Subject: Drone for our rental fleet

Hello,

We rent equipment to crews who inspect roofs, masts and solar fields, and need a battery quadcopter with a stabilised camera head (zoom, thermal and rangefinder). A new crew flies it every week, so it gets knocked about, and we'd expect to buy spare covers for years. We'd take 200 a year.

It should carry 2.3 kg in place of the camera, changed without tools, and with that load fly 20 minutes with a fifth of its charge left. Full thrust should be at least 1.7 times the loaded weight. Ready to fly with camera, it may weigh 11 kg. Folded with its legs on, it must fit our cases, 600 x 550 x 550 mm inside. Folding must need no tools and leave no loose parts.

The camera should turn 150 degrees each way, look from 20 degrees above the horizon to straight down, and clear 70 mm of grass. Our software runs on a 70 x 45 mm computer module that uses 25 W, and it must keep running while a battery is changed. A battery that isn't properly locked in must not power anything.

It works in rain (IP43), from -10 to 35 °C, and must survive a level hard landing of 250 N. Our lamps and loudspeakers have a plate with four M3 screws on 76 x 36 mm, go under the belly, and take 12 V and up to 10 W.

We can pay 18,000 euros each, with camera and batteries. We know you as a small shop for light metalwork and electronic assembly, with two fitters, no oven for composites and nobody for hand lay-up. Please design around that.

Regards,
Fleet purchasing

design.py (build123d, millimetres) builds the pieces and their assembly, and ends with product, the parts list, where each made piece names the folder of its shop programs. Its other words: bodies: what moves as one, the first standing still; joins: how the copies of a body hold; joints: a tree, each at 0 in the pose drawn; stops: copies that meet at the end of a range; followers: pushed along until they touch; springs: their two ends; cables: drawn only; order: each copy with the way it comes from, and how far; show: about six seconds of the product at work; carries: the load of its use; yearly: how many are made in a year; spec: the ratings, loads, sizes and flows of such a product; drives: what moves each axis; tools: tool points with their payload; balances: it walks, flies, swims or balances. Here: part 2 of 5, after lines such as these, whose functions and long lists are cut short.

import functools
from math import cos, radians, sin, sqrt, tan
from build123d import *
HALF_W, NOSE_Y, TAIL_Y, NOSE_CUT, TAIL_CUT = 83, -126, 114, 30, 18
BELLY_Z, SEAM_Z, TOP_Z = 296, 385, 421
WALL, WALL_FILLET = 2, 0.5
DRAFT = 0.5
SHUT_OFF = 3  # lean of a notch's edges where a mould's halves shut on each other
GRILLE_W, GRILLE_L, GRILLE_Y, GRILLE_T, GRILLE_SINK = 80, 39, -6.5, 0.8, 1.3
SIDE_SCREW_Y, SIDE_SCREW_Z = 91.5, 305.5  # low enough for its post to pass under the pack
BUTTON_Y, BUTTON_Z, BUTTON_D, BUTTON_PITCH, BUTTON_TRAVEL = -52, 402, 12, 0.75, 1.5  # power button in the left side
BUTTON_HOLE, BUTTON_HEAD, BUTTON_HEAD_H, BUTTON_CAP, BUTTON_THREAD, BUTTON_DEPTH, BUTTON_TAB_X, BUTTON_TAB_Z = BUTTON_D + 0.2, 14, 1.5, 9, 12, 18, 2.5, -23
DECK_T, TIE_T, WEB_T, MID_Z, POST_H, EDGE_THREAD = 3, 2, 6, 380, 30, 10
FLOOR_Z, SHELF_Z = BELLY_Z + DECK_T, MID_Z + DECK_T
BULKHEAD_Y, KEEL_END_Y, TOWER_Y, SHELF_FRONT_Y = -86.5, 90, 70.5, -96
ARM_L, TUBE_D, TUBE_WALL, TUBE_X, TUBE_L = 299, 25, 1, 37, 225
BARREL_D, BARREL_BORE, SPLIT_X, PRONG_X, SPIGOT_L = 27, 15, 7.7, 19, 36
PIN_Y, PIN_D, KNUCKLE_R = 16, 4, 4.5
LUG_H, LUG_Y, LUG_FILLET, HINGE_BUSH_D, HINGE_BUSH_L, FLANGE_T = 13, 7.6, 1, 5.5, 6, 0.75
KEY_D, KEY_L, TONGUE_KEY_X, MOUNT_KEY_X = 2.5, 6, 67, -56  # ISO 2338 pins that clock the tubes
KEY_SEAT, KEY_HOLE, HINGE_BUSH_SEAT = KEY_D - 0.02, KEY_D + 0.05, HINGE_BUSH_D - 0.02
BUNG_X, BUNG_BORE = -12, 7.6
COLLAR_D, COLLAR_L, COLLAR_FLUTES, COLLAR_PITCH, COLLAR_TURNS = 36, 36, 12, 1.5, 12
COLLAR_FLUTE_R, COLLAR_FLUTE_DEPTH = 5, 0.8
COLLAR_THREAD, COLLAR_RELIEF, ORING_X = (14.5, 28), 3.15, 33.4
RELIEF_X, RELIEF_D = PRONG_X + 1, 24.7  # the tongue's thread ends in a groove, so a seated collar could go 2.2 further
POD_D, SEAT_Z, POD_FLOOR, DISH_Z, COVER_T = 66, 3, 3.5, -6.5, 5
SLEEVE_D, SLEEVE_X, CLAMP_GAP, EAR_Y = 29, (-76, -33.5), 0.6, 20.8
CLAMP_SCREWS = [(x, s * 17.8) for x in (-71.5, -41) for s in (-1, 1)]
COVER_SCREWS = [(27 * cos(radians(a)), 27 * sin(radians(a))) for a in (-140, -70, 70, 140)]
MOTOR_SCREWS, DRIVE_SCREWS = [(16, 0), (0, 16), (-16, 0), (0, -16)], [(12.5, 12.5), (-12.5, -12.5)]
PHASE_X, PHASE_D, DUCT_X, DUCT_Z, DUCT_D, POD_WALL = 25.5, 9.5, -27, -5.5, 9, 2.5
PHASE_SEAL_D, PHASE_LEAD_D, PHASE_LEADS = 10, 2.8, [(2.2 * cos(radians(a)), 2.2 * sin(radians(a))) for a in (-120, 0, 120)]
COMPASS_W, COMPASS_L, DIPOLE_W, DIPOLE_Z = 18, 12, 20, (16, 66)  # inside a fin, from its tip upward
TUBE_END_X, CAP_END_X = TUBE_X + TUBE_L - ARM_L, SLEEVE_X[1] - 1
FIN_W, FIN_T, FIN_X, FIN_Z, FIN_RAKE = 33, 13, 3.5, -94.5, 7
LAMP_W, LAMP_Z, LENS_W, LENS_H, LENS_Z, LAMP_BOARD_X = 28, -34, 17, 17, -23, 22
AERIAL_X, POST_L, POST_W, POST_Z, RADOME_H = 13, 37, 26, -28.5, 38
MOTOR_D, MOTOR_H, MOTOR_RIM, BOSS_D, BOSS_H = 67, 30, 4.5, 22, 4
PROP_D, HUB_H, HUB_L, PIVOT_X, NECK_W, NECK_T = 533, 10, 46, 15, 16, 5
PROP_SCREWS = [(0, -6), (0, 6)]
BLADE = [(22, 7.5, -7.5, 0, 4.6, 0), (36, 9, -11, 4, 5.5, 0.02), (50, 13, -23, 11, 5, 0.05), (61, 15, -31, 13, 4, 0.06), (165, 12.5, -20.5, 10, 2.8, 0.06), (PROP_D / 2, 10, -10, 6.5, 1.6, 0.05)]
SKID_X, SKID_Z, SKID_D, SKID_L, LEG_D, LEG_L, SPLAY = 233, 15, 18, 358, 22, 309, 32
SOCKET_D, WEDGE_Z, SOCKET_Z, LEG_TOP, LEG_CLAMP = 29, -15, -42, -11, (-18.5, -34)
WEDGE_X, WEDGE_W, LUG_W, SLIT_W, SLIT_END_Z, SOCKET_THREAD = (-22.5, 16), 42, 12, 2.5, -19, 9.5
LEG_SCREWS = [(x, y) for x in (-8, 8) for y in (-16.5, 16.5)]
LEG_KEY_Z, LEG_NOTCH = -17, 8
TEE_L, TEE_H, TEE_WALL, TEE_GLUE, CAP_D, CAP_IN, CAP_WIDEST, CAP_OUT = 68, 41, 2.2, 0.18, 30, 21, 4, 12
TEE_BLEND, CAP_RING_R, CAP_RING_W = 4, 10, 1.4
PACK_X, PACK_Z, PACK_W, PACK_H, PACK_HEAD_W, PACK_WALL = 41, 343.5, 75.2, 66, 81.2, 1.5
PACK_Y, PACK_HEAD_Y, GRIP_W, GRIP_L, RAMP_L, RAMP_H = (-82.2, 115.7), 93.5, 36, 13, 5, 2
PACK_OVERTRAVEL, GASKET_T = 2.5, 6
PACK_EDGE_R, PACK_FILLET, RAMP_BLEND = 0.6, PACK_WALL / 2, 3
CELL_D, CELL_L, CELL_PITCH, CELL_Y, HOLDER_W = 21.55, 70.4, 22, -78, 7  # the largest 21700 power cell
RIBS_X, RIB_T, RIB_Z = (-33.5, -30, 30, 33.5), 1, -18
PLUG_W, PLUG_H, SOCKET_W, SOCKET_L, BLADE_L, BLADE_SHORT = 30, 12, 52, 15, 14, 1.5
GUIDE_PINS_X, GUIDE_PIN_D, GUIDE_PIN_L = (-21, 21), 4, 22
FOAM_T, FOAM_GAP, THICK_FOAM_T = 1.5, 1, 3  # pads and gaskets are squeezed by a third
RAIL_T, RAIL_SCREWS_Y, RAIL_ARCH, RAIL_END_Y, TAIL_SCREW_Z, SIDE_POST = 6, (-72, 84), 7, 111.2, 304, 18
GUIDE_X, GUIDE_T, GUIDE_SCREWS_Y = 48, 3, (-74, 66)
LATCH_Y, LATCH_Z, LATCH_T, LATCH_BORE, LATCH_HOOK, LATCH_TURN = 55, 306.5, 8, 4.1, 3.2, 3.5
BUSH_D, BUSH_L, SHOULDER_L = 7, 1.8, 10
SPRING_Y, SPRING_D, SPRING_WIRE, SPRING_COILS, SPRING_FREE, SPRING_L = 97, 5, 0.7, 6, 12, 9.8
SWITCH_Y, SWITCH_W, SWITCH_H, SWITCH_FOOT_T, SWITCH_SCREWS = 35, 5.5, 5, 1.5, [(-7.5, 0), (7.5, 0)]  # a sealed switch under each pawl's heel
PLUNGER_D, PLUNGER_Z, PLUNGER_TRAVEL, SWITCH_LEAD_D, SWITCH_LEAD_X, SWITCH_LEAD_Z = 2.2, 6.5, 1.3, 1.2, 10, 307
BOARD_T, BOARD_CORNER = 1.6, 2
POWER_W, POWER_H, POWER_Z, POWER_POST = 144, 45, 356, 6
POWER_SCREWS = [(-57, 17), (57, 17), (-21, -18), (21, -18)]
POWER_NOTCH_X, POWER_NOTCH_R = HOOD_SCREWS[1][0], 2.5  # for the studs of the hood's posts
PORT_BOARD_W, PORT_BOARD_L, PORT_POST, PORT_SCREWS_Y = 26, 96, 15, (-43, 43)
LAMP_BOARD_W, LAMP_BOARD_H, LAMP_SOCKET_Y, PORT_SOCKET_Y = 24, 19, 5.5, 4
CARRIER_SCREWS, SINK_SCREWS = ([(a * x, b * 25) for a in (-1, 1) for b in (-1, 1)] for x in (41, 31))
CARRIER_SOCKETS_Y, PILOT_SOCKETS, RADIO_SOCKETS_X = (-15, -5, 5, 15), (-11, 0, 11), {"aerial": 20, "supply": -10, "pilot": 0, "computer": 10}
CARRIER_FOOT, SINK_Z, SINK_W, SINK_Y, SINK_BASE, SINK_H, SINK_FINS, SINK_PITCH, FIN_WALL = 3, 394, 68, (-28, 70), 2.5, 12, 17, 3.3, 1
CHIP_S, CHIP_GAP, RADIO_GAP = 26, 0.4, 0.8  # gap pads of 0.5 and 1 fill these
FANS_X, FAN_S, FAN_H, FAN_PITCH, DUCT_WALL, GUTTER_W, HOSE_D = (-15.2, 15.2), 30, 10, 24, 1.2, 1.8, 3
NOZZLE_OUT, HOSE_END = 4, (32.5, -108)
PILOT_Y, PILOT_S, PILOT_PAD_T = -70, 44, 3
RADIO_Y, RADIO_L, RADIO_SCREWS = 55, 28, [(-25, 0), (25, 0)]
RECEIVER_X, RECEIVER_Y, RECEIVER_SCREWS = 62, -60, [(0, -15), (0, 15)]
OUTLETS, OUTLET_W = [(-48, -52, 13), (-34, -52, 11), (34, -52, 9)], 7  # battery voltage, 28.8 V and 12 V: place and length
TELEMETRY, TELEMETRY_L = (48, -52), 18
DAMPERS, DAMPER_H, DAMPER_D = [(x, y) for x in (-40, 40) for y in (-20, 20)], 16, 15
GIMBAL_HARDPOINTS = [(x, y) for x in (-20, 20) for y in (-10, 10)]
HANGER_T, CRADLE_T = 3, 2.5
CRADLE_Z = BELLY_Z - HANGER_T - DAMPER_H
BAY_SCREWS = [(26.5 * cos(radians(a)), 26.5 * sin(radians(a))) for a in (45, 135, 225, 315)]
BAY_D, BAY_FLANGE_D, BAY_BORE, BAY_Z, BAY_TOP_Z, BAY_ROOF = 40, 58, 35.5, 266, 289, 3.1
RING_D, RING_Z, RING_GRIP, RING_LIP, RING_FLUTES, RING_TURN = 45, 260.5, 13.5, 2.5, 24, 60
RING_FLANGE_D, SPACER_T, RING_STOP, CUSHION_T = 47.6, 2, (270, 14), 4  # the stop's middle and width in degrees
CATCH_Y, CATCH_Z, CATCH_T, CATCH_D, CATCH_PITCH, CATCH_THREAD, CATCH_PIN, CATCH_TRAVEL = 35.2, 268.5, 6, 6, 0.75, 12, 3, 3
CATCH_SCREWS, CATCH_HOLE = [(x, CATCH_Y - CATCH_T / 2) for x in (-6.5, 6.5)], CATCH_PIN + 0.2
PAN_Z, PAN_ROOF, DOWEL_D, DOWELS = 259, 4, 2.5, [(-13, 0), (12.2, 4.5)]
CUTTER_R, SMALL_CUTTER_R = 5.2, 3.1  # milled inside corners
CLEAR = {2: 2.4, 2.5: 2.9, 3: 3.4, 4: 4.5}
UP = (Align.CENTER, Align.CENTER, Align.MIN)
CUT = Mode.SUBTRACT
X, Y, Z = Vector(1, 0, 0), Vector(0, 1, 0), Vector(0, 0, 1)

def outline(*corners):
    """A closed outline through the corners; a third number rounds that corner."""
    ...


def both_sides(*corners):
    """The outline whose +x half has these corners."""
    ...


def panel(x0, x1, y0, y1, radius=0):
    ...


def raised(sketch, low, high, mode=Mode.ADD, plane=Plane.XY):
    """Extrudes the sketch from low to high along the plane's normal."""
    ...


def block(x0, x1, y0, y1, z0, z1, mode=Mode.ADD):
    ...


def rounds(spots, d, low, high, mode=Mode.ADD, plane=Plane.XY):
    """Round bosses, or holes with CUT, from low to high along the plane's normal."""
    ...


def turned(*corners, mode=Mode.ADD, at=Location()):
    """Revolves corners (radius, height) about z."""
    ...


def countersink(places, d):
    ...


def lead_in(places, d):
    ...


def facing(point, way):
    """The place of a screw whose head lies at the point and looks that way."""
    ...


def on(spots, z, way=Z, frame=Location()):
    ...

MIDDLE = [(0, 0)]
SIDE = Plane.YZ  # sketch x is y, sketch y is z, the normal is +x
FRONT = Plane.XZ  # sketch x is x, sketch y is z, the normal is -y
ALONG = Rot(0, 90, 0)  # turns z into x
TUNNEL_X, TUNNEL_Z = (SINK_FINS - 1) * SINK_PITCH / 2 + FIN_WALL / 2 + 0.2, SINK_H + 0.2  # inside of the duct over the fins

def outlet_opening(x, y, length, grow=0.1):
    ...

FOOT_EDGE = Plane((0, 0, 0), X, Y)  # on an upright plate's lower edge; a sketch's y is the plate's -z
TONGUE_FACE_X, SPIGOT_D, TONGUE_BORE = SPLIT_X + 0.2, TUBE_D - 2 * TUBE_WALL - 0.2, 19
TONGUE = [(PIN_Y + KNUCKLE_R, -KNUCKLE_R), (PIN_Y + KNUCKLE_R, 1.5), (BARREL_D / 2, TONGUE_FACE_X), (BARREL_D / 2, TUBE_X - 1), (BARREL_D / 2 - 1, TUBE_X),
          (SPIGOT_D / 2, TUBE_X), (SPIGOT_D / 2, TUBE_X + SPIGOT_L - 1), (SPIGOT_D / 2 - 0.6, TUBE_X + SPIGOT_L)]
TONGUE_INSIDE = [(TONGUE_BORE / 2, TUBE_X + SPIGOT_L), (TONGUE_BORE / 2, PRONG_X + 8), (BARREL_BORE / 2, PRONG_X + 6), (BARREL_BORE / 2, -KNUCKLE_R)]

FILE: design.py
def make_tongue():
    """The other half of the barrel, with its lug, the collar's thread and a spigot for the tube."""
    with BuildPart() as tongue:
        turned(*TONGUE, *TONGUE_INSIDE, at=ALONG)
        revolve(ALONG * (Plane.XZ * panel(RELIEF_D / 2, BARREL_D, RELIEF_X, RELIEF_X + COLLAR_RELIEF)), Axis.X, mode=CUT)
        block(-10, PRONG_X + 0.2, -25, 0, -25, 25, CUT)
        with BuildPart(mode=CUT) as round_lug:
            with BuildSketch(SIDE.offset(-10)):
                Circle(BARREL_D + 5)
                add(panel(LUG_Y, BARREL_D, -LUG_H / 2, LUG_H / 2, LUG_FILLET), mode=CUT)
            extrude(amount=TONGUE_FACE_X + 10)
            fillet(round_lug.faces().sort_by(Axis.X)[-1].inner_wires()[0].edges(), LUG_FILLET)
        with BuildSketch():
            add(panel(-10, 0, 0, 25))
            add(outline((-KNUCKLE_R, LUG_Y, 4), (5, LUG_Y), (5, PIN_Y + KNUCKLE_R), (-KNUCKLE_R, PIN_Y + KNUCKLE_R, KNUCKLE_R)), mode=CUT)
        extrude(amount=LUG_H, both=True, mode=CUT)
        rounds([(0, PIN_Y)], HINGE_BUSH_SEAT, -LUG_H, LUG_H, CUT)
        rounds([(TONGUE_KEY_X, 0)], KEY_SEAT, -TUBE_D, TUBE_D, CUT)  # through both walls, so that it serves left and right
    return tongue.part


COLLAR_BORE, COLLAR_LIP, COLLAR_RELIEF_D, ORING_D, ORING_W = BARREL_D + 0.06, TUBE_D + 0.4, BARREL_D + 0.4, TUBE_D + 2.5, 2
COLLAR = [(COLLAR_D / 2 - 3, 0), (COLLAR_D / 2, 3), (COLLAR_D / 2, COLLAR_L - 6), (COLLAR_D / 2 - 3.5, COLLAR_L)]


def make_collar():
    with BuildPart() as collar:
        turned(*COLLAR, (COLLAR_LIP / 2, COLLAR_L), (COLLAR_LIP / 2, COLLAR_THREAD[1]), (BARREL_D / 2, COLLAR_THREAD[1]), (BARREL_D / 2, COLLAR_THREAD[0]),
               (COLLAR_BORE / 2, COLLAR_THREAD[0]), (COLLAR_BORE / 2, 0.5), (COLLAR_BORE / 2 + 0.5, 0))
        rounds(MIDDLE, COLLAR_RELIEF_D, COLLAR_THREAD[1], COLLAR_THREAD[1] + COLLAR_RELIEF, CUT)
        rounds(MIDDLE, ORING_D, ORING_X - ORING_W / 2, ORING_X + ORING_W / 2, CUT)
        with PolarLocations(COLLAR_D / 2 + COLLAR_FLUTE_R - COLLAR_FLUTE_DEPTH, COLLAR_FLUTES):
            Cylinder(COLLAR_FLUTE_R, COLLAR_L, align=UP, mode=CUT)
    return collar.part


PIN_GRIP, CLIP_D, CLIP_W = BARREL_D + 0.1, 3.2, 0.7  # groove for a DIN 6799 3.2 clip
PIN = [(PIN_D / 2 - 0.3, -PIN_GRIP - 2), (PIN_D / 2 - 0.015, -PIN_GRIP - 1.7), (PIN_D / 2 - 0.015, 0), (3.5, 0), (3.5, 1.2), (3.1, 1.6)]


def make_hinge_pin():
    with BuildPart() as pin:
        turned((0, PIN[0][1]), *PIN, (0, PIN[-1][1]))
        turned((CLIP_D / 2, -PIN_GRIP), (PIN_D, -PIN_GRIP), (PIN_D, -PIN_GRIP - CLIP_W), (CLIP_D / 2, -PIN_GRIP - CLIP_W), mode=CUT)
    return pin.part


def carbon_tube(d, length):
    with BuildPart() as tube:
        Cylinder(d / 2, length, align=UP)
        Cylinder(d / 2 - TUBE_WALL, length, align=UP, mode=CUT)
    return tube.part


def make_arm_tube():
    """Two holes in line set the rotor's axis parallel to the hinge's."""
    with BuildPart() as tube:
        add(carbon_tube(TUBE_D, TUBE_L))
        rounds([(0, x - TUBE_X) for x in (TONGUE_KEY_X, ARM_L + MOUNT_KEY_X)], KEY_HOLE, 0, TUBE_D, CUT, SIDE)
    return tube.part


def make_hinge_bush():
    with BuildPart() as bush:
        r, bore, end = HINGE_BUSH_D / 2, PIN_D / 2 + 0.03, FLANGE_T - HINGE_BUSH_L
        turned((bore, end), (r - 0.2, end), (r, end + 0.5), (r, 0), (4.75, 0), (4.75, FLANGE_T), (bore + 0.3, FLANGE_T), (bore, FLANGE_T - 0.3))
    return bush.part


def make_root_bung():
    """Closes a root's bore round the arm's leads."""
    return sleeve(BUNG_BORE, BARREL_BORE + 0.6, THICK_FOAM_T)


def make_phase_seal():
    """Is squeezed into the mount's floor, and grips each of the motor's three leads."""
    with BuildPart() as seal:
        add(blanking_plug(PHASE_SEAL_D, POD_FLOOR))
        rounds(PHASE_LEADS, PHASE_LEAD_D, -POD_FLOOR, 0, CUT)
    return seal.part


def saddle_section():
    """One half of the tube clamp from its end, below the split."""
    with BuildSketch(mode=Mode.PRIVATE) as section:
        Circle(SLEEVE_D / 2)
        Rectangle(2 * EAR_Y + 4, -2 * DISH_Z)
        fillet([v for v in section.vertices() if abs(v.X) < SLEEVE_D / 2 and v.Y < -1], CUTTER_R)
        add(panel(-30, 30, -30, -CLAMP_GAP / 2), mode=Mode.INTERSECT)
    return section.sketch


def clamp_plan(end):
    """The clamp from above, with a lug round each screw; it runs on to x = end."""
    a, b, waist = CLAMP_SCREWS[0][0], CLAMP_SCREWS[2][0], SLEEVE_D / 2 + 1
    half = [(SLEEVE_X[0], EAR_Y, 2), (a + 4, EAR_Y, 2), (a + 4, waist, SMALL_CUTTER_R), (b - 4, waist, SMALL_CUTTER_R), (b - 4, EAR_Y, 2)]
    half += [(b + 4, EAR_Y, 2), (b + 4, waist, SMALL_CUTTER_R), (end, waist)] if end > SLEEVE_X[1] else [(end, EAR_Y, 4)]
    return outline(*half, *[(c[0], -c[1], *c[2:]) for c in reversed(half)])


def make_motor_mount():
    """A dish for the motor's drive, on the saddle that lies under the tube."""
    with BuildPart() as mount:
        with BuildSketch(Plane.XY.offset(-SLEEVE_D / 2)) as shape:
            add(clamp_plan(0))
            Circle(POD_D / 2)
            fillet([v for v in shape.vertices() if abs(abs(v.Y) - SLEEVE_D / 2 - 1) < 0.01 and v.X > -POD_D / 2], SMALL_CUTTER_R)
        extrude(amount=SLEEVE_D / 2 - CLAMP_GAP / 2)
        rounds(MIDDLE, POD_D, DISH_Z, SEAT_Z)
        block(SLEEVE_X[1], POD_D, -POD_D, POD_D, -SLEEVE_D, DISH_Z, CUT)
        with BuildSketch(SIDE.offset(SLEEVE_X[0])):
            add(panel(-30, 30, -SLEEVE_D, DISH_Z))
            add(saddle_section(), mode=CUT)
        extrude(amount=SLEEVE_X[1] - SLEEVE_X[0], mode=CUT)
        rounds(MIDDLE, TUBE_D, SLEEVE_X[0], TUBE_END_X, CUT, SIDE)
        with BuildSketch(Plane.XY.offset(DISH_Z)) as room:
            Circle(POD_D / 2 - POD_WALL)
            with Locations(*COVER_SCREWS):
                Circle(4, mode=CUT)
            fillet([v for v in room.vertices() if abs(v.Y) > 1 and Vector(v).length > POD_D / 2 - POD_WALL - 0.1], SMALL_CUTTER_R)
        extrude(amount=SEAT_Z - POD_FLOOR - DISH_Z, mode=CUT)
        rounds([(0, DUCT_Z)], DUCT_D, SLEEVE_X[0], DUCT_X, CUT, SIDE)
        rounds([(PHASE_X, 0)], PHASE_D, DISH_Z, SEAT_Z, CUT)
        rounds([(MOUNT_KEY_X, 0)], KEY_SEAT, -SLEEVE_D, 0, CUT)
        rounds(MOTOR_SCREWS, CLEAR[4], DISH_Z, SEAT_Z, CUT)
        countersink(on(MOTOR_SCREWS, SEAT_Z - POD_FLOOR, -Z), 4)
        rounds(DRIVE_SCREWS + COVER_SCREWS + CLAMP_SCREWS, 2.5, -SLEEVE_D, SEAT_Z, CUT)
    return mount.part


def make_mount_cap():
    """Drawn below the split like the saddle, and fitted turned over."""
    with BuildPart() as cap:
        raised(saddle_section(), SLEEVE_X[0], CAP_END_X, plane=SIDE)
        raised(clamp_plan(CAP_END_X), -SLEEVE_D, 0, Mode.INTERSECT)
        rounds(MIDDLE, TUBE_D, SLEEVE_X[0], TUBE_END_X, CUT, SIDE)
        rounds(CLAMP_SCREWS, CLEAR[2.5], -SLEEVE_D, 0, CUT)
    return cap.part


def pod_cover(front):
    """Lid of the mount's dish, with a duct for the cables: in front with lamp housing and aerial fin, behind with the aerial's post."""
    r, low, wall = POD_D / 2, DISH_Z - COVER_T, 1.6
    fin = lambda inset: [Pos(FIN_X + (z - low) * tan(radians(FIN_RAKE)), 0, z) * panel(inset - FIN_T / 2, FIN_T / 2 - inset, inset - FIN_W / 2, FIN_W / 2 - inset, 3 - inset)
                         for z in (FIN_Z + inset, low + 1 + 2 * inset)]
    lamp = lambda inset: outline((FIN_X, inset - LAMP_W / 2), (r - 1 - inset, inset - LAMP_W / 2, 7 - inset), (r - 1 - inset, LAMP_W / 2 - inset, 7 - inset), (FIN_X, LAMP_W / 2 - inset))
    post = lambda inset: panel(AERIAL_X - POST_L / 2 + inset, AERIAL_X + POST_L / 2 - inset, inset - POST_W / 2, POST_W / 2 - inset, 8 - inset)
    with BuildPart() as cover:
        rounds(MIDDLE, SLEEVE_D, -r, 0, plane=SIDE)
        rounds(MIDDLE, POD_D - 0.4, -SLEEVE_D, DISH_Z, Mode.INTERSECT)
        turned((0, DISH_Z), (r, DISH_Z), (r, low, 3.5), (0, low))
        if front:
            loft(fin(0), ruled=True)
            raised(lamp(0), LAMP_Z, low + 2)
            loft(fin(wall), ruled=True, mode=CUT)
            raised(lamp(wall), LAMP_Z + wall, low + 3, CUT)
            raised(panel(-LENS_W / 2 + 1, LENS_W / 2 - 1, LENS_Z - LENS_H / 2 + 1, LENS_Z + LENS_H / 2 - 1, 3), r - 6, r + 1, CUT, SIDE)
            for s in (1, -1):  # grooves for the lamp board
                block(LAMP_BOARD_X - 1.5, LAMP_BOARD_X + BOARD_T + 1.5, s * (LAMP_BOARD_W / 2 - 1), s * (LAMP_W / 2 - 1), LAMP_Z + 1, low)
            block(LAMP_BOARD_X - 0.25, LAMP_BOARD_X + BOARD_T + 0.25, -LAMP_BOARD_W / 2 - 0.3, LAMP_BOARD_W / 2 + 0.3, LAMP_Z + wall, low + 3, CUT)
            for x, z in ((FIN_X + (FIN_Z - low) * tan(radians(FIN_RAKE)), FIN_Z), (LAMP_BOARD_X - 5, LAMP_Z), (LAMP_BOARD_X + 6, LAMP_Z)):  # drains
                block(x - 0.45, x + 0.45, -3, 3, z - 1, z + wall + 0.5, CUT)
        else:
            raised(post(0), POST_Z, low + 2)
            turned((0, POST_Z), (21.4, POST_Z), (21.4, POST_Z - 1.5), (21, POST_Z - 2), (0, POST_Z - 2), at=Pos(AERIAL_X, 0))
            raised(post(wall), POST_Z, low + 3, CUT)
            rounds([(AERIAL_X, 0)], 8, POST_Z - 2, POST_Z, CUT)
        turned((0, DISH_Z), (r - 2, DISH_Z), (r - 2, low + wall, 2), (0, low + wall), mode=CUT)
        rounds([(0, -3)], 19, -r + 3, -8, CUT, SIDE)
        rounds([(0, DUCT_Z)], DUCT_D + 0.4, -r - 1, -r + 4, CUT, SIDE)
        rounds(COVER_SCREWS, 7.6, low + 1, DISH_Z)
        rounds(COVER_SCREWS, CLEAR[2.5], low, DISH_Z, CUT)
        rounds(COVER_SCREWS, 5.2, low - 1, low + 1.6, CUT)
    return cover.part


def make_front_cover():
    return pod_cover(True)


def make_rear_cover():
    return pod_cover(False)


def make_lamp_lens():
    """z points outward from the lamp housing's face."""
    with BuildPart() as lens:
        with BuildSketch():
            RectangleRounded(LENS_W, LENS_H, 4)
        extrude(amount=2)
        fillet(lens.edges().group_by(Axis.Z)[-1], 1.5)
        with BuildSketch():
            RectangleRounded(LENS_W - 2.5, LENS_H - 2.5, 2.75)
            RectangleRounded(LENS_W - 4.9, LENS_H - 4.9, 1.55, mode=CUT)
        extrude(amount=-1.6)
    return lens.part


RADOME_R = 23.5
RADOME_INSIDE = [(0, RADOME_H - 1.5), (15.8, RADOME_H - 1.5, 1), (18.2, 2, 0.5), (21.65, 2, 0.4), (21.7, 0)]


def make_radome():
    with BuildPart() as radome:
        turned(*RADOME_INSIDE, (RADOME_R, 0), (RADOME_R - 0.1, 4.5, 1.5), (19.5, 5.5, 1), (17.2, RADOME_H, 2.5), (0, RADOME_H))
    return radome.part


# ---------------------------------------------------------------- landing gear

BELLY_ON_SOCKET = Plane(Rot(0, SPLAY, 0))  # the belly's plane in a leg's frame, whose z runs up the leg


def make_leg_socket():
    with BuildPart() as socket:
        raised(panel(*WEDGE_X, -WEDGE_W / 2, WEDGE_W / 2, 4), WEDGE_Z, 16)
        raised(panel(-50, 50, -30, 30), 0, 40, CUT, BELLY_ON_SOCKET)
        with BuildSketch(Plane.XY.offset(SOCKET_Z)) as barrel:
            Circle(SOCKET_D / 2)
            add(panel(WEDGE_X[0], 0, -LUG_W / 2, LUG_W / 2))
            fillet([v for v in barrel.vertices() if -SOCKET_D / 2 < v.X < -1], CUTTER_R)
        extrude(amount=WEDGE_Z - SOCKET_Z)
        rounds(MIDDLE, LEG_D, SOCKET_Z, LEG_TOP, CUT)
        lead_in(on(MIDDLE, SOCKET_Z, -Z), LEG_D)
        raised(outline((-SLIT_W / 2, SOCKET_Z), (SLIT_W / 2, SOCKET_Z), (SLIT_W / 2, SLIT_END_Z, 1.2), (-SLIT_W / 2, SLIT_END_Z, 1.2)), WEDGE_X[0], 0, CUT, SIDE)
        rounds([LEG_CLAMP], CLEAR[3], 0, LUG_W, CUT, FRONT)
        rounds([LEG_CLAMP], 3, -LUG_W, 0, CUT, FRONT)
        rounds(LEG_SCREWS, 4, -SOCKET_THREAD, 0, CUT, BELLY_ON_SOCKET)
        rounds([(0, LEG_KEY_Z)], KEY_SEAT, 0, SOCKET_D, CUT, SIDE)
    return socket.part


def make_leg_tube():
    """A notch in each end, for the socket's pin and the tee's key, sets the skid fore and aft."""
    with BuildPart() as tube:
        add(carbon_tube(LEG_D, LEG_L))
        with BuildSketch(SIDE):
            with Locations((0, 0), (0, LEG_L)):
                SlotOverall(2 * LEG_NOTCH, KEY_HOLE, rotation=90)
        extrude(amount=LEG_D, mode=CUT)
    return tube.part


def make_tee():
    """z runs up the leg, y along the skid."""
    leg_end = (BELLY_Z - SKID_Z) / cos(radians(SPLAY)) + LEG_TOP - LEG_L
    with BuildPart() as tee:
        rounds(MIDDLE, SKID_D + 2 * TEE_WALL, -TEE_L / 2, TEE_L / 2, plane=FRONT)
        chamfer(tee.edges().filter_by(GeomType.CIRCLE), 0.6)
        turned((0, 0), (SKID_D / 2 + 1.5, 0), (LEG_D / 2 + TEE_WALL, leg_end), (LEG_D / 2 + TEE_WALL, TEE_H - 0.6), (LEG_D / 2 + TEE_WALL - 0.6, TEE_H), (0, TEE_H))
        fillet(tee.edges().filter_by(GeomType.BSPLINE), TEE_BLEND)
        turned((0, leg_end), (LEG_D / 2 + TEE_GLUE, leg_end), (LEG_D / 2 + TEE_GLUE, TEE_H - 0.5), (LEG_D / 2 + 0.6, TEE_H), (0, TEE_H), mode=CUT)
        block(LEG_D / 2 - 3, LEG_D / 2 + 1, 0.1 - KEY_D / 2, KEY_D / 2 - 0.1, leg_end, leg_end + LEG_NOTCH - 2)  # key
        rounds(MIDDLE, SKID_D + 2 * TEE_GLUE, -TEE_L, TEE_L, CUT, FRONT)
    return tee.part


CAP_BORE = [(0, CAP_OUT - 4), (SKID_D / 2 - 1.5, CAP_OUT - 4), (SKID_D / 2 - 1.4, 0), (SKID_D / 2 - 0.2, 0), (SKID_D / 2 - 0.2, 1 - CAP_IN), (SKID_D / 2 + 0.4, -CAP_IN)]


def make_skid_cap():
    """z points outward from the skid tube's end."""
    with BuildPart() as cap:
        turned(*CAP_BORE, (11.2, -CAP_IN), (11.7, -5, 10), (CAP_D / 2, CAP_WIDEST), (CAP_D / 2 - 0.1, CAP_OUT, 2), (0, CAP_OUT))
        turned((CAP_RING_R - CAP_RING_W / 2, CAP_OUT), (CAP_RING_R, CAP_OUT - CAP_RING_W / 2, 0.3), (CAP_RING_R + CAP_RING_W / 2, CAP_OUT), mode=CUT)
    return cap.part


# ---------------------------------------------------------------- rotors, bought

def make_motor_base():
    with BuildPart() as base:
        with BuildSketch():
            Circle(MOTOR_D / 2)
            with PolarLocations(25.5, 6):
                RectangleRounded(9, 17, 3, mode=CUT)
            with PolarLocations(MOTOR_D / 2 + 3, 12, 15):
                Circle(4, mode=CUT)
        extrude(amount=MOTOR_RIM)
        rounds(MIDDLE, 20, 0, MOTOR_H - 6)
        rounds(MIDDLE, 16, 0, MOTOR_H, CUT)
        rounds(MOTOR_SCREWS, 4, 0, MOTOR_RIM, CUT)
    return base.part


def make_motor_stator():
    with BuildPart() as stator:
        with BuildSketch(Plane.XY.offset(8)):
            Circle(19)
            Circle(10, mode=CUT)
            with PolarLocations(24, 24):
                Rectangle(11.6, 4.4)
        extrude(amount=14)
    return stator.part


def make_motor_can():
    with BuildPart() as can:
        with BuildSketch(Plane.XY.offset(MOTOR_RIM + 0.5)):
            Circle(MOTOR_D / 2)
            Circle(MOTOR_D / 2 - 1.3, mode=CUT)
            with PolarLocations(31.3, 28):
                Rectangle(2.2, 5.4)
        extrude(amount=MOTOR_H - 2 * MOTOR_RIM - 0.5)
    return can.part


def make_motor_bell():
    with BuildPart() as bell:
        with BuildSketch(Plane.XY.offset(MOTOR_H - MOTOR_RIM)):
            Circle(MOTOR_D / 2)
            with PolarLocations(22, 6, 30):
                RectangleRounded(13, 13, 4, mode=CUT)
            with PolarLocations(MOTOR_D / 2 + 3, 12, 15):
                Circle(4, mode=CUT)
        extrude(amount=MOTOR_RIM)
        rounds(MIDDLE, BOSS_D, MOTOR_H, MOTOR_H + BOSS_H)
        rounds(MIDDLE, 8, 0.5, MOTOR_H)
        rounds(MIDDLE, 3.9, MOTOR_H, MOTOR_H + BOSS_H + 5)
        rounds(PROP_SCREWS, 3, MOTOR_H + BOSS_H - 7, MOTOR_H + BOSS_H, CUT)
    return bell.part


def make_motor_bearing():
    with BuildPart() as bearing:
        turned((4.02, 0), (8, 0), (8, 5), (4.02, 5))
    return bearing.part


def make_prop_hub():
    with BuildPart() as hub:
        with BuildSketch():
            SlotOverall(HUB_L, NECK_W)
            Circle(10)
        extrude(amount=HUB_H)
        chamfer(hub.faces().sort_by(Axis.Z)[-1].edges(), 0.6)
        for s in (1, -1):
            block(s * (PIVOT_X - NECK_W / 2 - 0.02), s * HUB_L, -15, 15, (HUB_H - NECK_T) / 2 - 0.02, (HUB_H + NECK_T) / 2 + 0.02, CUT)
        pivots = [(-PIVOT_X, 0), (PIVOT_X, 0)]
        rounds(pivots, 4, 0, HUB_H)
        rounds(pivots, 7, HUB_H, HUB_H + 0.6)
        rounds(MIDDLE, 4, 0, HUB_H, CUT)
        rounds(PROP_SCREWS, CLEAR[3], 0, HUB_H, CUT)
        rounds(PROP_SCREWS, 6, HUB_H - 3, HUB_H, CUT)
    return hub.part


def blade(spin):
    """x runs from the pivot to the tip."""
    with BuildPart() as part:
        for radius, lead, trail, pitch, thick, camber in BLADE:
            edge = lambda t, h: (spin * (lead + (trail - lead) * t), (lead + (trail - lead) * t) * tan(radians(pitch)) + h * thick + 4 * camber * (lead - trail) * t * (1 - t))
            with BuildSketch(SIDE.offset(radius - PIVOT_X)):
                with BuildLine():
                    Spline(edge(0, 0), edge(0.08, 0.32), edge(0.35, 0.52), edge(0.7, 0.35), edge(1, 0.06))
                    Line(edge(1, 0.06), edge(1, -0.1))
                    Spline(edge(1, -0.1), edge(0.7, -0.25), edge(0.35, -0.4), edge(0.08, -0.26), edge(0, 0))
                make_face()
        loft(ruled=True)
        with BuildSketch(Plane.XY.offset(-NECK_T / 2)):
            Circle(NECK_W / 2)
            Rectangle(13, NECK_W, align=(Align.MIN, Align.CENTER))
            Circle(2.03, mode=CUT)
        extrude(amount=NECK_T)
    return part.part


def make_blade_anticlockwise():
    return blade(1)


def make_blade_clockwise():
    return blade(-1)


BULLET_PITCH = 4.8


def make_motor_drive():
    """A board on its heat spreader, which lies on z = 0."""
    with BuildPart() as drive:
        raised(panel(-16, 20, -17, 17, 3), 0, 3)
        for x in (-6, 0, 6):
            for y in (-11, 11):
                block(x - 2.5, x + 2.5, y - 3, y + 3, 3, 4.2)
        block(-6, 4, -5, 5, 3, 4.5)
        for y in (-BULLET_PITCH, BULLET_PITCH):  # bullet sockets for the supply
            block(-14, -8, y - 2, y + 2, 3, 7)
        for y in (-BULLET_PITCH, 0, BULLET_PITCH):  # and for the phases
            block(8, 14, y - 2, y + 2, 3, 10)
        block(-14, -10, -2.2, 2.2, 3, 5.5)  # keyed sockets for CAN, the lamp and the compass
        block(9, 13, 7.5, 11.5, 3, 7)
        block(-13, -9, -12.5, -7.5, 3, 7)
        rounds([(x, -y) for x, y in DRIVE_SCREWS], CLEAR[2.5], 0, 8, CUT)
    return drive.part


# ---------------------------------------------------------------- batteries

def pack_plan(inset):
    w, head = PACK_W / 2 - inset, PACK_HEAD_W / 2 - inset
    return both_sides((w, PACK_Y[0] + inset, 3 - inset), (w, PACK_HEAD_Y + inset, 0.6), (head, PACK_HEAD_Y + inset, 1.2), (head, PACK_Y[1] - inset, 3 - inset))


def pack_skin(inset, mode=Mode.ADD):
    with BuildPart(mode=Mode.PRIVATE) as tray:
        raised(pack_plan(inset), inset - PACK_H / 2, 0)
        draft(tray.faces().filter_by(lambda face: abs(face.normal_at().Z) < 0.5), Plane.XY, -DRAFT - 0.1)
        nose, floor, slope = PACK_Y[0], inset * sqrt(1 + (RAMP_H / RAMP_L) ** 2) - PACK_H / 2, RAMP_H / RAMP_L  # a ramp leads the nose into the bay
        raised(outline((nose - 1, floor + RAMP_H + slope), (nose + 2 * RAMP_L, floor - RAMP_H), (nose - 1, floor - RAMP_H)), -PACK_W, PACK_W, CUT, SIDE)
        fillet(tray.edges().filter_by(Axis.X).sort_by_distance((0, nose + RAMP_L, floor))[0], RAMP_BLEND - inset)
        walls = tray.faces().filter_by(lambda face: abs(face.normal_at().Z) < 0.5)
        fillet(walls.edges().filter_by_position(Axis.Z, -PACK_H, floor + 2 * RAMP_H), PACK_FILLET if inset else PACK_EDGE_R)  # all round the floor and the ramp
    add(tray.part, mode=mode)


def seam_step(side, mode):
    """A tongue on one side's rim, and on the other the rebate that takes the second half's tongue."""
    inner, play = PACK_W / 2 - PACK_WALL, 0 if side > 0 else 0.1
    block(side * (inner - 3 * play), side * (inner + 0.7 + play), PACK_Y[0] + 6 - play, PACK_HEAD_Y - 4 + play, *sorted((0, side * (1.2 + play))), mode)


def socket_notch(mode=CUT, reach=1 - PACK_Y[0]):
    half = SOCKET_W / 2 + 0.05
    raised(both_sides((half, -PLUG_H / 2), (half + PLUG_H / 2 * tan(radians(SHUT_OFF)), 0)), -PACK_Y[0] - 3, reach, mode, FRONT)


def make_battery_shell():
    """One half of a pack's case, open at z = 0; the other is the same, turned over."""
    # The rim's ridge, which melts away in ultrasonic welding, is left out
    with BuildPart() as shell:
        pack_skin(0)
        pack_skin(PACK_WALL, CUT)
        for y0, y1, foot in ((PACK_Y[0] + 1, CELL_Y, RAMP_H - 0.2), (CELL_END_Y, PACK_Y[1] - 1, 0.8)):  # ribs stop the cells' holders at both ends
            for x in RIBS_X:
                extrude(Plane.XY.offset(foot - PACK_H / 2) * panel(x - RIB_T / 2, x + RIB_T / 2, y0, y1), PACK_H / 2 + RIB_Z - foot, dir=Z, taper=DRAFT + 0.1)
        raised(panel(-GRIP_W / 2, GRIP_W / 2, PACK_Y[1] - 1, PACK_Y[1] + GRIP_L, 1), -PACK_WALL, 0)  # a tab to draw the pack out by
        raised(panel(2 - GRIP_W / 2, GRIP_W / 2 - 2, PACK_Y[1] + GRIP_L - 2.5, PACK_Y[1] + GRIP_L - 1, 0.5), -PACK_WALL - 0.6, -PACK_WALL)
        seam_step(1, Mode.ADD)
        seam_step(-1, CUT)
        socket_notch()
    return shell.part


CELL_TOP = PACK_H / 2 - PACK_WALL - FOAM_GAP
CELL_END_Y = CELL_Y + 8.5 * CELL_PITCH + 1
# Minus, minus, SMBus clock and data, switch-on line, plus, plus: uneven, so that a pack fits only one way up
CONTACTS_X, TAIL_SLOT_L, TAIL_SLOT_W = (-12.5, -8.5, -4.5, -1, 2.5, 8.5, 12.5), 6.4, 1.2

def make_cell_block():
    """Twelve pairs of 21700 cells, welded to nickel strips between two holders, whose outer faces are lined with insulating paper."""
    with BuildPart() as cells:
        spots = [(CELL_Y + 0.5 + CELL_PITCH * (k + (0.5 if row else 1)), row * CELL_PITCH * sin(radians(60))) for row in (-1, 0, 1) for k in range(8)]
        rounds(spots, CELL_D, -CELL_L / 2, CELL_L / 2, plane=SIDE)
        for s in (1, -1):
            block(s * (CELL_L / 2 - HOLDER_W), s * (CELL_L / 2 + 0.4), CELL_Y, CELL_END_Y, -CELL_TOP, CELL_TOP)
    return cells.part


def make_cell_pad():
    """A strip under one of the cells' holders."""
    with BuildPart() as pad:
        raised(panel(-HOLDER_W / 2, HOLDER_W / 2, CELL_Y + 2, CELL_END_Y - 2, 1), 0, FOAM_T)
    return pad.part


def make_battery_guard():
    with BuildPart() as guard:
        block(-34, 34, CELL_END_Y, CELL_END_Y + 1.6, RIB_Z + 1, -RIB_Z - 1)
        for x in (-24, -17, -10, -3):
            for z in (-12, 12):
                block(x - 2.5, x + 2.5, CELL_END_Y + 1.6, CELL_END_Y + 3, z - 3, z + 3)
        block(8, 22, CELL_END_Y + 1.6, CELL_END_Y + 3.5, -7, 7)
    return guard.part


def make_battery_socket():
    """Its mouth lies at y = 0. Funnels lead to the sprung contact fingers, which give 0.3 each way; the guide pins' bores gather 1.5."""
    with BuildPart() as socket:
        block(-SOCKET_W / 2, SOCKET_W / 2, 0, SOCKET_L, -PLUG_H / 2, PLUG_H / 2)
        block(-SOCKET_W / 2 - 3, SOCKET_W / 2 + 3, PACK_WALL + 0.15, CELL_Y - PACK_Y[0], -PLUG_H / 2 - 2, PLUG_H / 2 + 2)
        for x in CONTACTS_X:
            raised(Pos(x, 0) * both_sides((1.3, 0), (0.5, 2.5), (0.5, SOCKET_L - 2)), -4.6, 4.6, CUT)
        bore = GUIDE_PIN_D / 2 + 0.1
        for x in GUIDE_PINS_X:
            turned((0, 0), (bore + 1.3, 0), (bore, 2.5), (bore, SOCKET_L - 0.4), (0, SOCKET_L - 0.4), mode=CUT, at=facing((x, 0, 0), Y))
    return socket.part


PLUG_L = WEB_T + POWER_POST - 0.5  # its face stays inside the bulkhead, where no pack reaches it


def make_battery_plug():
    """It stands on the power board at y = 0. The switch-on blade is short: it makes last and breaks first."""
    with BuildPart() as plug:
        block(-PLUG_W / 2, PLUG_W / 2, 0, PLUG_L, -PLUG_H / 2, PLUG_H / 2)
        for x in CONTACTS_X:
            tip = PLUG_L + BLADE_L - (BLADE_SHORT if x == CONTACTS_X[4] else 0)
            raised(Pos(x, 0) * both_sides((0.5, PLUG_L), (0.5, tip - 1), (0.2, tip)), -4, 4)
            block(x - 0.5, x + 0.5, -BOARD_T - 1, 0, -2.5, 2.5)
    return plug.part


def make_plug_gasket():
    """Seals the pack's nose to the bulkhead round the contacts, and presses the pack back against its latch with about 25 N. Its lands are as wide as it is thick."""
    w, h = SOCKET_W + 1, PLUG_H + 2.5
    with BuildPart() as gasket:
        with BuildSketch():
            RectangleRounded(w + 2 * GASKET_T, h + 2 * GASKET_T, 4)
            RectangleRounded(w, h, 1, mode=CUT)
        extrude(amount=GASKET_T)
    return gasket.part


RAIL_HOLES = [(LATCH_Y, LATCH_Z - FLOOR_Z), (SIDE_SCREW_Y, SIDE_SCREW_Z - FLOOR_Z)]  # for the latch's pivot on an inner rail, and the hull's post on an outer one


def make_battery_rail():
    """x is the fuselage's y, y the height above the bottom deck; the leg bridge passes under an arch, and the hull is screwed to its end."""
    h, (a, b), arch = PACK_Z - PACK_H / 2 - FLOOR_Z, RAIL_SCREWS_Y, RAIL_ARCH
    with BuildPart() as rail:
        raised(outline((-82, 0), (a + 7, 0), (a + 12, arch, 3), (-36, arch, 3), (-33, 0), (-27, 0), (-25, arch, 2), (LATCH_Y - 10, arch, 3), (LATCH_Y - 7, 0), (LATCH_Y + 7, 0),
                       (LATCH_Y + 10, arch, 3), (b - 12, arch, 3), (b - 7, 0), (RAIL_END_Y, 0), (RAIL_END_Y, h - 2), (RAIL_END_Y - 6, h), (-82, h)), 0, RAIL_T)
        rounds([(y, -RAIL_T / 2) for y in RAIL_SCREWS_Y], 3, 0, EDGE_THREAD, CUT, FOOT_EDGE)
        rounds([(TAIL_SCREW_Z - FLOOR_Z, RAIL_T / 2)], 3, RAIL_END_Y - EDGE_THREAD, RAIL_END_Y, CUT, SIDE)
        rounds(RAIL_HOLES, 3, 0, RAIL_T, CUT)
    return rail.part


def make_battery_guide():
    with BuildPart() as guide:
        raised(outline((-4.5, -82, 2), (4.5, -82, 2), (4.5, 76, 4), (-4.5, 76, 4)), 0, GUIDE_T)
        rounds([(0, y) for y in GUIDE_SCREWS_Y], CLEAR[3], 0, GUIDE_T, CUT)
        countersink(on([(0, y) for y in GUIDE_SCREWS_Y], 0, -Z), 3)
    return guide.part


LATCH_LOW, LATCH_FOOT, SPRING_SEAT_D = -4, FLOOR_Z - LATCH_Z, SPRING_D + 0.3


def make_battery_latch():
    """A sprung pawl under the pack, with its pivot at the origin and x toward the tail. The pack rides over the ramp and the hook snaps up behind it;
    a thumb presses the end down with 6 to 12 N. The heel and the shank stop on the deck. The pull passes 5.5 over the pivot and 60 behind it, so it locks itself.
    As the hook rises, the arch behind the heel presses the latch switch."""
    pack, face = PACK_Z - PACK_H / 2 - LATCH_Z, PACK_Y[1] - 0.3 - LATCH_Y
    top, hook, arch = pack - 0.7, pack + LATCH_HOOK, LATCH_FOOT + PLUNGER_Z
    with BuildPart() as latch:
        raised(outline((-29, LATCH_FOOT), (-25, LATCH_FOOT), (-24.5, arch, 1), (-16, arch, 2), (-11, LATCH_LOW, 3), (face + 18, LATCH_LOW, 2), (face + 18, top - 1, 2), (face + 10, top - 1, 3), (face + 1.5, hook, 1), (face, hook),
                       (face, top, 0.3), (-5, top, 5), (-29, top - 1.5, 2)), 0, LATCH_T)
        rounds(MIDDLE, LATCH_BORE, 0, LATCH_T, CUT)
        rounds([(SPRING_Y - LATCH_Y, -LATCH_T / 2)], SPRING_SEAT_D, LATCH_LOW, LATCH_FOOT + SPRING_L, CUT, FOOT_EDGE)
    return latch.part


def make_latch_bush():
    """Spaces the pawl from its rail."""
    return sleeve(LATCH_BORE, BUSH_D, BUSH_L)


def make_latch_spring():
    return sleeve(SPRING_D - 2 * SPRING_WIRE, SPRING_D, SPRING_L)


def make_switch_body():
    with BuildPart() as body:
        raised(panel(-10, 10, -SWITCH_W / 2, SWITCH_W / 2, 1), 0, SWITCH_FOOT_T)
        block(-4.5, 4.5, -SWITCH_W / 2, SWITCH_W / 2, 0, SWITCH_H)
        rounds(SWITCH_SCREWS, CLEAR[2], 0, SWITCH_FOOT_T, CUT)
        rounds(MIDDLE, PLUNGER_D + 0.1, 0.8, SWITCH_H, CUT)
    return body.part


def make_switch_plunger():
    """Drawn pressed. The contact opens 0.6 further out, while the hook is still 1.4 above the pack's floor."""
    with BuildPart() as plunger:
        turned((0, 1.6), (PLUNGER_D / 2, 1.6), (PLUNGER_D / 2, PLUNGER_Z, 0.8), (0, PLUNGER_Z))
    return plunger.part


# ---------------------------------------------------------------- electronics

def bare_board(w, h, screws):
    with BuildPart() as board:
        with BuildSketch():
            RectangleRounded(w, h, BOARD_CORNER)
        extrude(amount=BOARD_T)
        if screws:
            rounds(screws, 3.2, 0, BOARD_T, CUT)
    return board.part


def make_power_board():
    with BuildPart() as board:
        add(bare_board(POWER_W, POWER_H, POWER_SCREWS))
        rounds([(s * POWER_NOTCH_X, POWER_H / 2) for s in (1, -1)], 2 * POWER_NOTCH_R, 0, BOARD_T, CUT)
        with BuildSketch():
            with Locations(*[(s * PACK_X + x, PACK_Z - POWER_Z) for s in (1, -1) for x in CONTACTS_X]):
                SlotOverall(TAIL_SLOT_L, TAIL_SLOT_W, rotation=90)
        extrude(amount=BOARD_T, mode=CUT)
    return board.part


def make_port_board():
    return bare_board(PORT_BOARD_W, PORT_BOARD_L, [(0, y) for y in PORT_SCREWS_Y])


def make_lamp_board():
    return bare_board(LAMP_BOARD_W, LAMP_BOARD_H, [])


CARRIER_TOP, SINK_UP = CARRIER_FOOT + BOARD_T, SINK_Z - SHELF_Z


def make_carrier():
    with BuildPart() as carrier:
        raised(panel(-45, 45, -29, 29, 3), CARRIER_FOOT, CARRIER_TOP)
        rounds(CARRIER_SCREWS, 5.5, 0, CARRIER_FOOT)
        rounds(SINK_SCREWS, 4.5, CARRIER_TOP, SINK_UP)
        block(-37, 37, -22, -17, CARRIER_TOP, CARRIER_TOP + 2.5)  # 260-contact SO-DIMM socket
        for s in (1, -1):
            for y in CARRIER_SOCKETS_Y:
                block(s * 39.5, s * 44.5, y - 4, y + 4, CARRIER_TOP, CARRIER_TOP + 4)
        rounds(CARRIER_SCREWS, CLEAR[2.5], 0, CARRIER_TOP, CUT)
        rounds(SINK_SCREWS, 2.5, CARRIER_TOP, SINK_UP, CUT)
    return carrier.part


def make_computer():
    with BuildPart() as module:
        block(-35, 35, -22.5, 22.5, CARRIER_TOP + 2.5, CARRIER_TOP + 3.8)
        block(-CHIP_S / 2, CHIP_S / 2, -CHIP_S / 2, CHIP_S / 2, CARRIER_TOP + 3.8, SINK_UP - CHIP_GAP)
        for s in (1, -1):
            block(s * 17, s * 29, -8, 8, CARRIER_TOP + 3.8, CARRIER_TOP + 4.8)
    return module.part


def make_storage():
    with BuildPart() as storage:
        block(11, 33, -18, 24, CARRIER_FOOT - 0.9, CARRIER_FOOT)
        block(14, 30, -10, 12, CARRIER_FOOT - 2.3, CARRIER_FOOT - 0.9)
    return storage.part


SINK_FINS_Y = [(k - (SINK_FINS - 1) / 2) * SINK_PITCH for k in range(SINK_FINS)]
SINK_SECTION = [(SINK_W / 2, SINK_BASE), (SINK_W / 2, 0), (-SINK_W / 2, 0), (-SINK_W / 2, SINK_BASE)] + [
    (y + dy * FIN_WALL / 2, z) for y in SINK_FINS_Y for dy, z in ((-1, SINK_BASE), (-1, SINK_H), (1, SINK_H), (1, SINK_BASE))]


SINK_HOLES = [(y, x) for x, y in SINK_SCREWS]


def make_heat_sink():
    """x is the fuselage's y from the grille's middle. It lies on the computer in front and on the radio behind."""
    with BuildPart() as sink:
        raised(outline(*SINK_SECTION), *SINK_Y, plane=SIDE)
        rounds(SINK_HOLES, CLEAR[2.5], 0, SINK_BASE, CUT)
    return sink.part


def gap_pad(w, length, thick):
    with BuildPart() as pad:
        Box(w, length, thick, align=(Align.CENTER, Align.CENTER, Align.MAX))
    return pad.part


FAN_Z = TUNNEL_Z + DUCT_WALL
FAN_HOLES = [(a * FAN_PITCH / 2, b * FAN_PITCH / 2) for a in (-1, 1) for b in (-1, 1)]
FAN_LEADS_Y = (-12, 12)
DUCT_X_IN, DUCT_Y_IN, DUCT_TOP = GRILLE_W / 2 + 0.3, 17.4, TOP_Z - WALL - 1 - FOAM_GAP - SINK_Z
GUTTER_Y, DRAIN = SINK_Y[0] - GUTTER_W, (17, DUCT_WALL + HOSE_D / 2 + 0.25)


def make_air_duct():
    """Two fans draw air through the whole grille and blow it along the fins, round the keel's tower and out of the tail.
    Rain leaves the same way over a drip edge or, nose down, by the gutter in front and a hose through the belly."""
    w, d, x, wall = DUCT_X_IN, DUCT_Y_IN, TUNNEL_X, DUCT_WALL
    start, tail, sill = SINK_Y[1] + 0.2, TAIL_Y - GRILLE_Y, SEAM_Z + 0.2 - SINK_Z
    end, tower = tail + NOZZLE_OUT, (TOWER_Y - GRILLE_Y - 0.5, KEEL_END_Y - GRILLE_Y + 0.5)
    floor = lambda up: [(start, up + 1), (tail - 10, sill + up), (end, sill + up)]
    with BuildPart() as duct:
        raised(outline((GUTTER_Y - wall, 0), (SINK_Y[0] - 0.1, 0), (SINK_Y[0] - 0.1, SINK_BASE), (start, SINK_BASE), *floor(0), (end, FAN_Z), (GUTTER_Y - wall, FAN_Z)), -x - wall, x + wall, plane=SIDE)
        block(-w - wall, w + wall, -d - wall, d + wall, TUNNEL_Z, DUCT_TOP)
        for sx, sy in SINK_SCREWS:
            raised(panel(sx * 0.88, sx * 1.1, sy - 3, sy + 3, 0.5), SINK_BASE, SINK_BASE + 2)
        raised(outline((GUTTER_Y, wall), (start, wall), *floor(wall + 0.1), (end, TUNNEL_Z), (GUTTER_Y, TUNNEL_Z)), -x, x, CUT, SIDE)
        block(-w, w, -d, d, FAN_Z, DUCT_TOP, CUT)
        rounds([(fan_x, 0) for fan_x in FANS_X], FAN_S - 2.4, TUNNEL_Z, FAN_Z, CUT)
        for s in (1, -1):  # the fans' openings overhang the tunnel
            block(s * x, s * (x + 3), -9, 9, TUNNEL_Z - 1, TUNNEL_Z)
        rounds([(fan_x + a, b) for fan_x in FANS_X for a, b in FAN_HOLES], 2.7, FAN_Z, FAN_Z + 4)
        rounds([(0, 1.2 - d)], 1.6, TUNNEL_Z, FAN_Z, CUT)
        with BuildPart(mode=Mode.PRIVATE) as fairing:
            raised(both_sides((0.5, tower[0] - 5), (WEB_T / 2 + 0.5 + wall, tower[0] - 0.5), (WEB_T / 2 + 0.5 + wall, tower[1] + 0.5), (0.5, tower[1] + 8)), sill, FAN_Z)
            raised(outline(*floor(0), (end, sill - 1), (start, sill - 1)), -x, x, CUT, SIDE)
        add(fairing.part)
        block(-WEB_T / 2 - 0.5, WEB_T / 2 + 0.5, *tower, sill, FAN_Z, CUT)
        for k in range(-4, 5):  # bars across the outlet
            block(5.4 * k - 0.5, 5.4 * k + 0.5, tail - 3, tail + 1, sill + wall, TUNNEL_Z)
        rounds([DRAIN], HOSE_D + 0.3, -GUTTER_Y, -GUTTER_Y + wall, CUT, FRONT)
        rounds([(y, FAN_Z + 3) for y in FAN_LEADS_Y], 3, -w - 2, -w + 1, CUT, SIDE)  # for the fans' leads, potted
        rounds(SINK_SCREWS, CLEAR[2.5], 0, SINK_BASE + 2, CUT)
    return duct.part


def make_duct_gasket():
    """Seals the duct's rim to the hood."""
    with BuildPart() as gasket:
        with BuildSketch():
            RectangleRounded(2 * DUCT_X_IN + 4, 2 * DUCT_Y_IN + 6, 2)
            RectangleRounded(2 * DUCT_X_IN - 3, 2 * DUCT_Y_IN, 1, mode=CUT)
        extrude(amount=FOAM_T)
    return gasket.part


def make_fan_frame():
    with BuildPart() as frame:
        with BuildSketch():
            RectangleRounded(FAN_S, FAN_S, 2.5)
            Circle(FAN_S / 2 - 1.2, mode=CUT)
        extrude(amount=FAN_H)
        with BuildSketch():
            Circle(8)
            with PolarLocations(10.5, 3):
                Rectangle(7.5, 1.6)
        extrude(amount=1.8)
        rounds(MIDDLE, 10, 0, 7)
        rounds(FAN_HOLES, 3.2, 0, FAN_H, CUT)
    return frame.part


def make_fan_rotor():
    with BuildPart() as rotor:
        rounds(MIDDLE, 16, 2.2, FAN_H - 0.4)
        with Locations(*[Rot(0, 0, 360 / 7 * k) * Pos(10, 0, 6) * Rot(45, 0, 0) for k in range(7)]):
            Box(5.8, 7, 0.7)
        rounds(MIDDLE, 10.1, 0, 7.05, CUT)
    return rotor.part


def module(w, length, h, screws, plugs):
    """A shielded board on feet; plugs are its sockets, (x, y, width, length)."""
    with BuildPart() as unit:
        raised(panel(-w / 2, w / 2, -length / 2, length / 2, 2), 2, 2 + BOARD_T)
        rounds(screws, 5, 0, 2)
        long_x = w > length
        raised(panel(*[s * (w / 2 - (7 if long_x else 4)) for s in (-1, 1)], *[s * (length / 2 - (6 if long_x else 7)) for s in (-1, 1)], 1), 2 + BOARD_T, h)
        for x, y, a, b in plugs:
            block(x - a / 2, x + a / 2, y - b / 2, y + b / 2, 2 + BOARD_T, 7)
        rounds(screws, CLEAR[2.5], 0, h, CUT)
    return unit.part


def make_radio():
    return module(56, RADIO_L, SINK_UP - RADIO_GAP, RADIO_SCREWS, [(x, 2.5 - RADIO_L / 2, 8, 4) for x in (-RADIO_SOCKETS_X["aerial"], *RADIO_SOCKETS_X.values())])


def make_receiver():
    return module(24, 36, 7, RECEIVER_SCREWS, [(x, y, 6, 4) for x in (-7.5, 7.5) for y in (-15, 15)])


def make_flight_controller():
    with BuildPart() as pilot:
        raised(panel(-PILOT_S / 2, PILOT_S / 2, -PILOT_S / 2, PILOT_S / 2, 4), 0, 9)
        raised(panel(-15, 15, -15, 15, 3), 9, 18)
        chamfer(pilot.edges().group_by(Axis.Z)[-1], 1.5)
        for s in (1, -1):
            for k in PILOT_SOCKETS:
                block(s * 16.5, s * 21, k - 4, k + 4, 9, 12)
                block(k - 4, k + 4, s * 16.5, s * 21, 9, 12)
    return pilot.part


def make_damping_pad():
    with BuildPart() as pad:
        raised(panel(-18, 18, -14, 18, 3), 0, PILOT_PAD_T)
    return pad.part


def outlet(length, keys=()):
    """A panel socket whose flange lies on the bottom deck, mouth downward. keys: the side and place of each rib in the mouth."""
    with BuildPart() as socket:
        raised(outlet_opening(0, 0, length, 0), -DECK_T, 8)
        raised(outlet_opening(0, 0, length, 2), 0, 1.5)
        raised(outlet_opening(0, 0, length, -1), -DECK_T, 3, CUT)
        for side, y in keys:
            block(side * (OUTLET_W / 2 - 2.4), side * (OUTLET_W / 2 - 1), y - 0.6, y + 0.6, -DECK_T, 3)
    return socket.part


# Each voltage has its own size, pin pitch and keys, so that no plug enters another's socket
def make_power_outlet():
    return outlet(OUTLETS[0][2], [(1, 0), (-1, 3)])


def make_medium_outlet():
    return outlet(OUTLETS[1][2], [(1, -2), (1, 2)])


def make_small_outlet():
    return outlet(OUTLETS[2][2], [(-1, -1)])


def make_button_body():
    """The head's underside lies on the hood at z = 0."""
    with BuildPart() as body:
        rounds(MIDDLE, BUTTON_HEAD, 0, BUTTON_HEAD_H)
        chamfer(body.edges().sort_by(Axis.Z)[-1], 0.8)
        rounds(MIDDLE, BUTTON_D, -BUTTON_THREAD, 0)
        rounds(MIDDLE, BUTTON_D - 2, -BUTTON_DEPTH, 0)
        for x in (-BUTTON_TAB_X, BUTTON_TAB_X):
            block(x - 0.25, x + 0.25, -1.1, 1.1, BUTTON_TAB_Z, -BUTTON_DEPTH)
        rounds([(0, BUTTON_TAB_Z + 2)], 1.2, -BUTTON_D, BUTTON_D, CUT, SIDE)
        rounds(MIDDLE, BUTTON_CAP + 0.2, BUTTON_HEAD_H - 2.6 - BUTTON_TRAVEL, BUTTON_HEAD_H, CUT)
    return body.part


def make_button_cap():
    with BuildPart() as cap:
        rounds(MIDDLE, BUTTON_CAP, BUTTON_HEAD_H - 2.5, BUTTON_HEAD_H + 0.3)
        fillet(cap.edges().sort_by(Axis.Z)[-1], 0.25)
    return cap.part


def make_button_nut():
    with BuildPart() as nut:
        with BuildSketch(Plane.XY.offset(-WALL)):
            RegularPolygon(BUTTON_HEAD / 2, 6, major_radius=False)
            Circle(BUTTON_D / 2 + 0.04, mode=CUT)
        extrude(amount=-3)
    return nut.part


def make_telemetry_socket():
    return outlet(TELEMETRY_L)


def make_satellite_aerial():
    with BuildPart() as aerial:
        turned((0, 0), (14, 0), (14, 6), (11, 7), (11, 31, 3), (0, 31))
    return aerial.part


def make_radio_aerial():
    """A printed dipole that lies on the fin's inner wall."""
    with BuildPart() as aerial:
        block(0, 1, -DIPOLE_W / 2, DIPOLE_W / 2, *DIPOLE_Z)
    return aerial.part


def make_compass():
    """Lies on the same wall in the fin's tip, far from the packs and the supply leads."""
    with BuildPart() as compass:
        block(0, BOARD_T, -COMPASS_W / 2, COMPASS_W / 2, 0, COMPASS_L)
        block(BOARD_T, BOARD_T + 1, -5, -1, 3, 7)
        block(BOARD_T, BOARD_T + 3.5, 3, COMPASS_W / 2, COMPASS_L - 4, COMPASS_L)  # keyed socket
    return compass.part


# ---------------------------------------------------------------- gimbal

def damper_plate(hub_d):
    """A hub with an arm to each damper."""
    with BuildSketch(mode=Mode.PRIVATE) as shape:
        Circle(hub_d / 2)
        for x, y in DAMPERS:
            SlotCenterPoint((x / 2, y / 2), (x, y), DAMPER_D - 1)
    return shape.sketch


def make_hanger_plate():
    with BuildPart() as plate:
        raised(damper_plate(36), 0, HANGER_T)
        rounds(MIDDLE, 20, 0, HANGER_T, CUT)
        rounds(GIMBAL_HARDPOINTS, CLEAR[3], 0, HANGER_T, CUT)
        rounds(DAMPERS, 3, 0, HANGER_T, CUT)
    return plate.part


def make_cradle_plate():
    with BuildPart() as plate:
        raised(damper_plate(BAY_FLANGE_D), 0, CRADLE_T)
        raised(panel(-10, 10, RING_D / 2, CATCH_Y + 1, 2), 0, CRADLE_T)  # carries the catch
        rounds(MIDDLE, RING_D + 0.4, 0, CRADLE_T, CUT)
        rounds(DAMPERS, CLEAR[3], 0, CRADLE_T, CUT)
        rounds(CATCH_SCREWS, CLEAR[2.5], 0, CRADLE_T, CUT)
        rounds(BAY_SCREWS, 2, 0, CRADLE_T, CUT)
    return plate.part


def make_damper():
    with BuildPart() as damper:
        turned((0, 0), (6.5, 0), (6.5, 2), (4.5, 2.5), (DAMPER_D / 2 + 1.5, DAMPER_H / 2, 5), (4.5, DAMPER_H - 2.5), (6.5, DAMPER_H - 2), (6.5, DAMPER_H), (0, DAMPER_H))
        rounds(MIDDLE, 3, DAMPER_H, DAMPER_H + HANGER_T - 0.2)
        rounds(MIDDLE, 3, 0, 5, CUT)
    return damper.part


BAY_FLANGE_Z, BAY_FLANGE_T, BAY_HOLE, DOWEL_PLAY = CRADLE_Z + SPACER_T, 1.5, 20, 0.2
BAY_BELOW = [(BAY_D / 2 - 0.5, BAY_Z), (BAY_D / 2, BAY_Z + 0.5), (BAY_D / 2, BAY_FLANGE_Z), (BAY_FLANGE_D / 2, BAY_FLANGE_Z), (BAY_FLANGE_D / 2, BAY_FLANGE_Z + BAY_FLANGE_T)]
BAY_ABOVE = [(19.5, BAY_TOP_Z), (20.5, BAY_TOP_Z - 1), (20.5, BAY_FLANGE_Z + BAY_FLANGE_T)]
BAY_INSIDE = [(BAY_BORE / 2 + 0.4, BAY_Z), (BAY_BORE / 2, BAY_Z + 0.4), (BAY_BORE / 2, BAY_TOP_Z - BAY_ROOF), (BAY_HOLE / 2, BAY_TOP_Z - BAY_ROOF)]


def make_payload_bay():
    """The fixed half of the quick release; heights are the fuselage's."""
    with BuildPart() as bay:
        turned(*BAY_BELOW, *reversed(BAY_ABOVE), (BAY_HOLE / 2, BAY_TOP_Z), *reversed(BAY_INSIDE))
        rounds(BAY_SCREWS, CLEAR[2], BAY_FLANGE_Z, BAY_FLANGE_Z + BAY_FLANGE_T, CUT)
        rounds(DOWELS, DOWEL_D + DOWEL_PLAY, BAY_TOP_Z - BAY_ROOF, BAY_TOP_Z, CUT)
    return bay.part


def make_bay_cushion():
    """Presses the gimbal's lugs onto the ring's lip with about 25 N, whatever their tolerance, and keeps rain from the contacts."""
    return sleeve(29, BAY_BORE - 0.5, CUSHION_T)
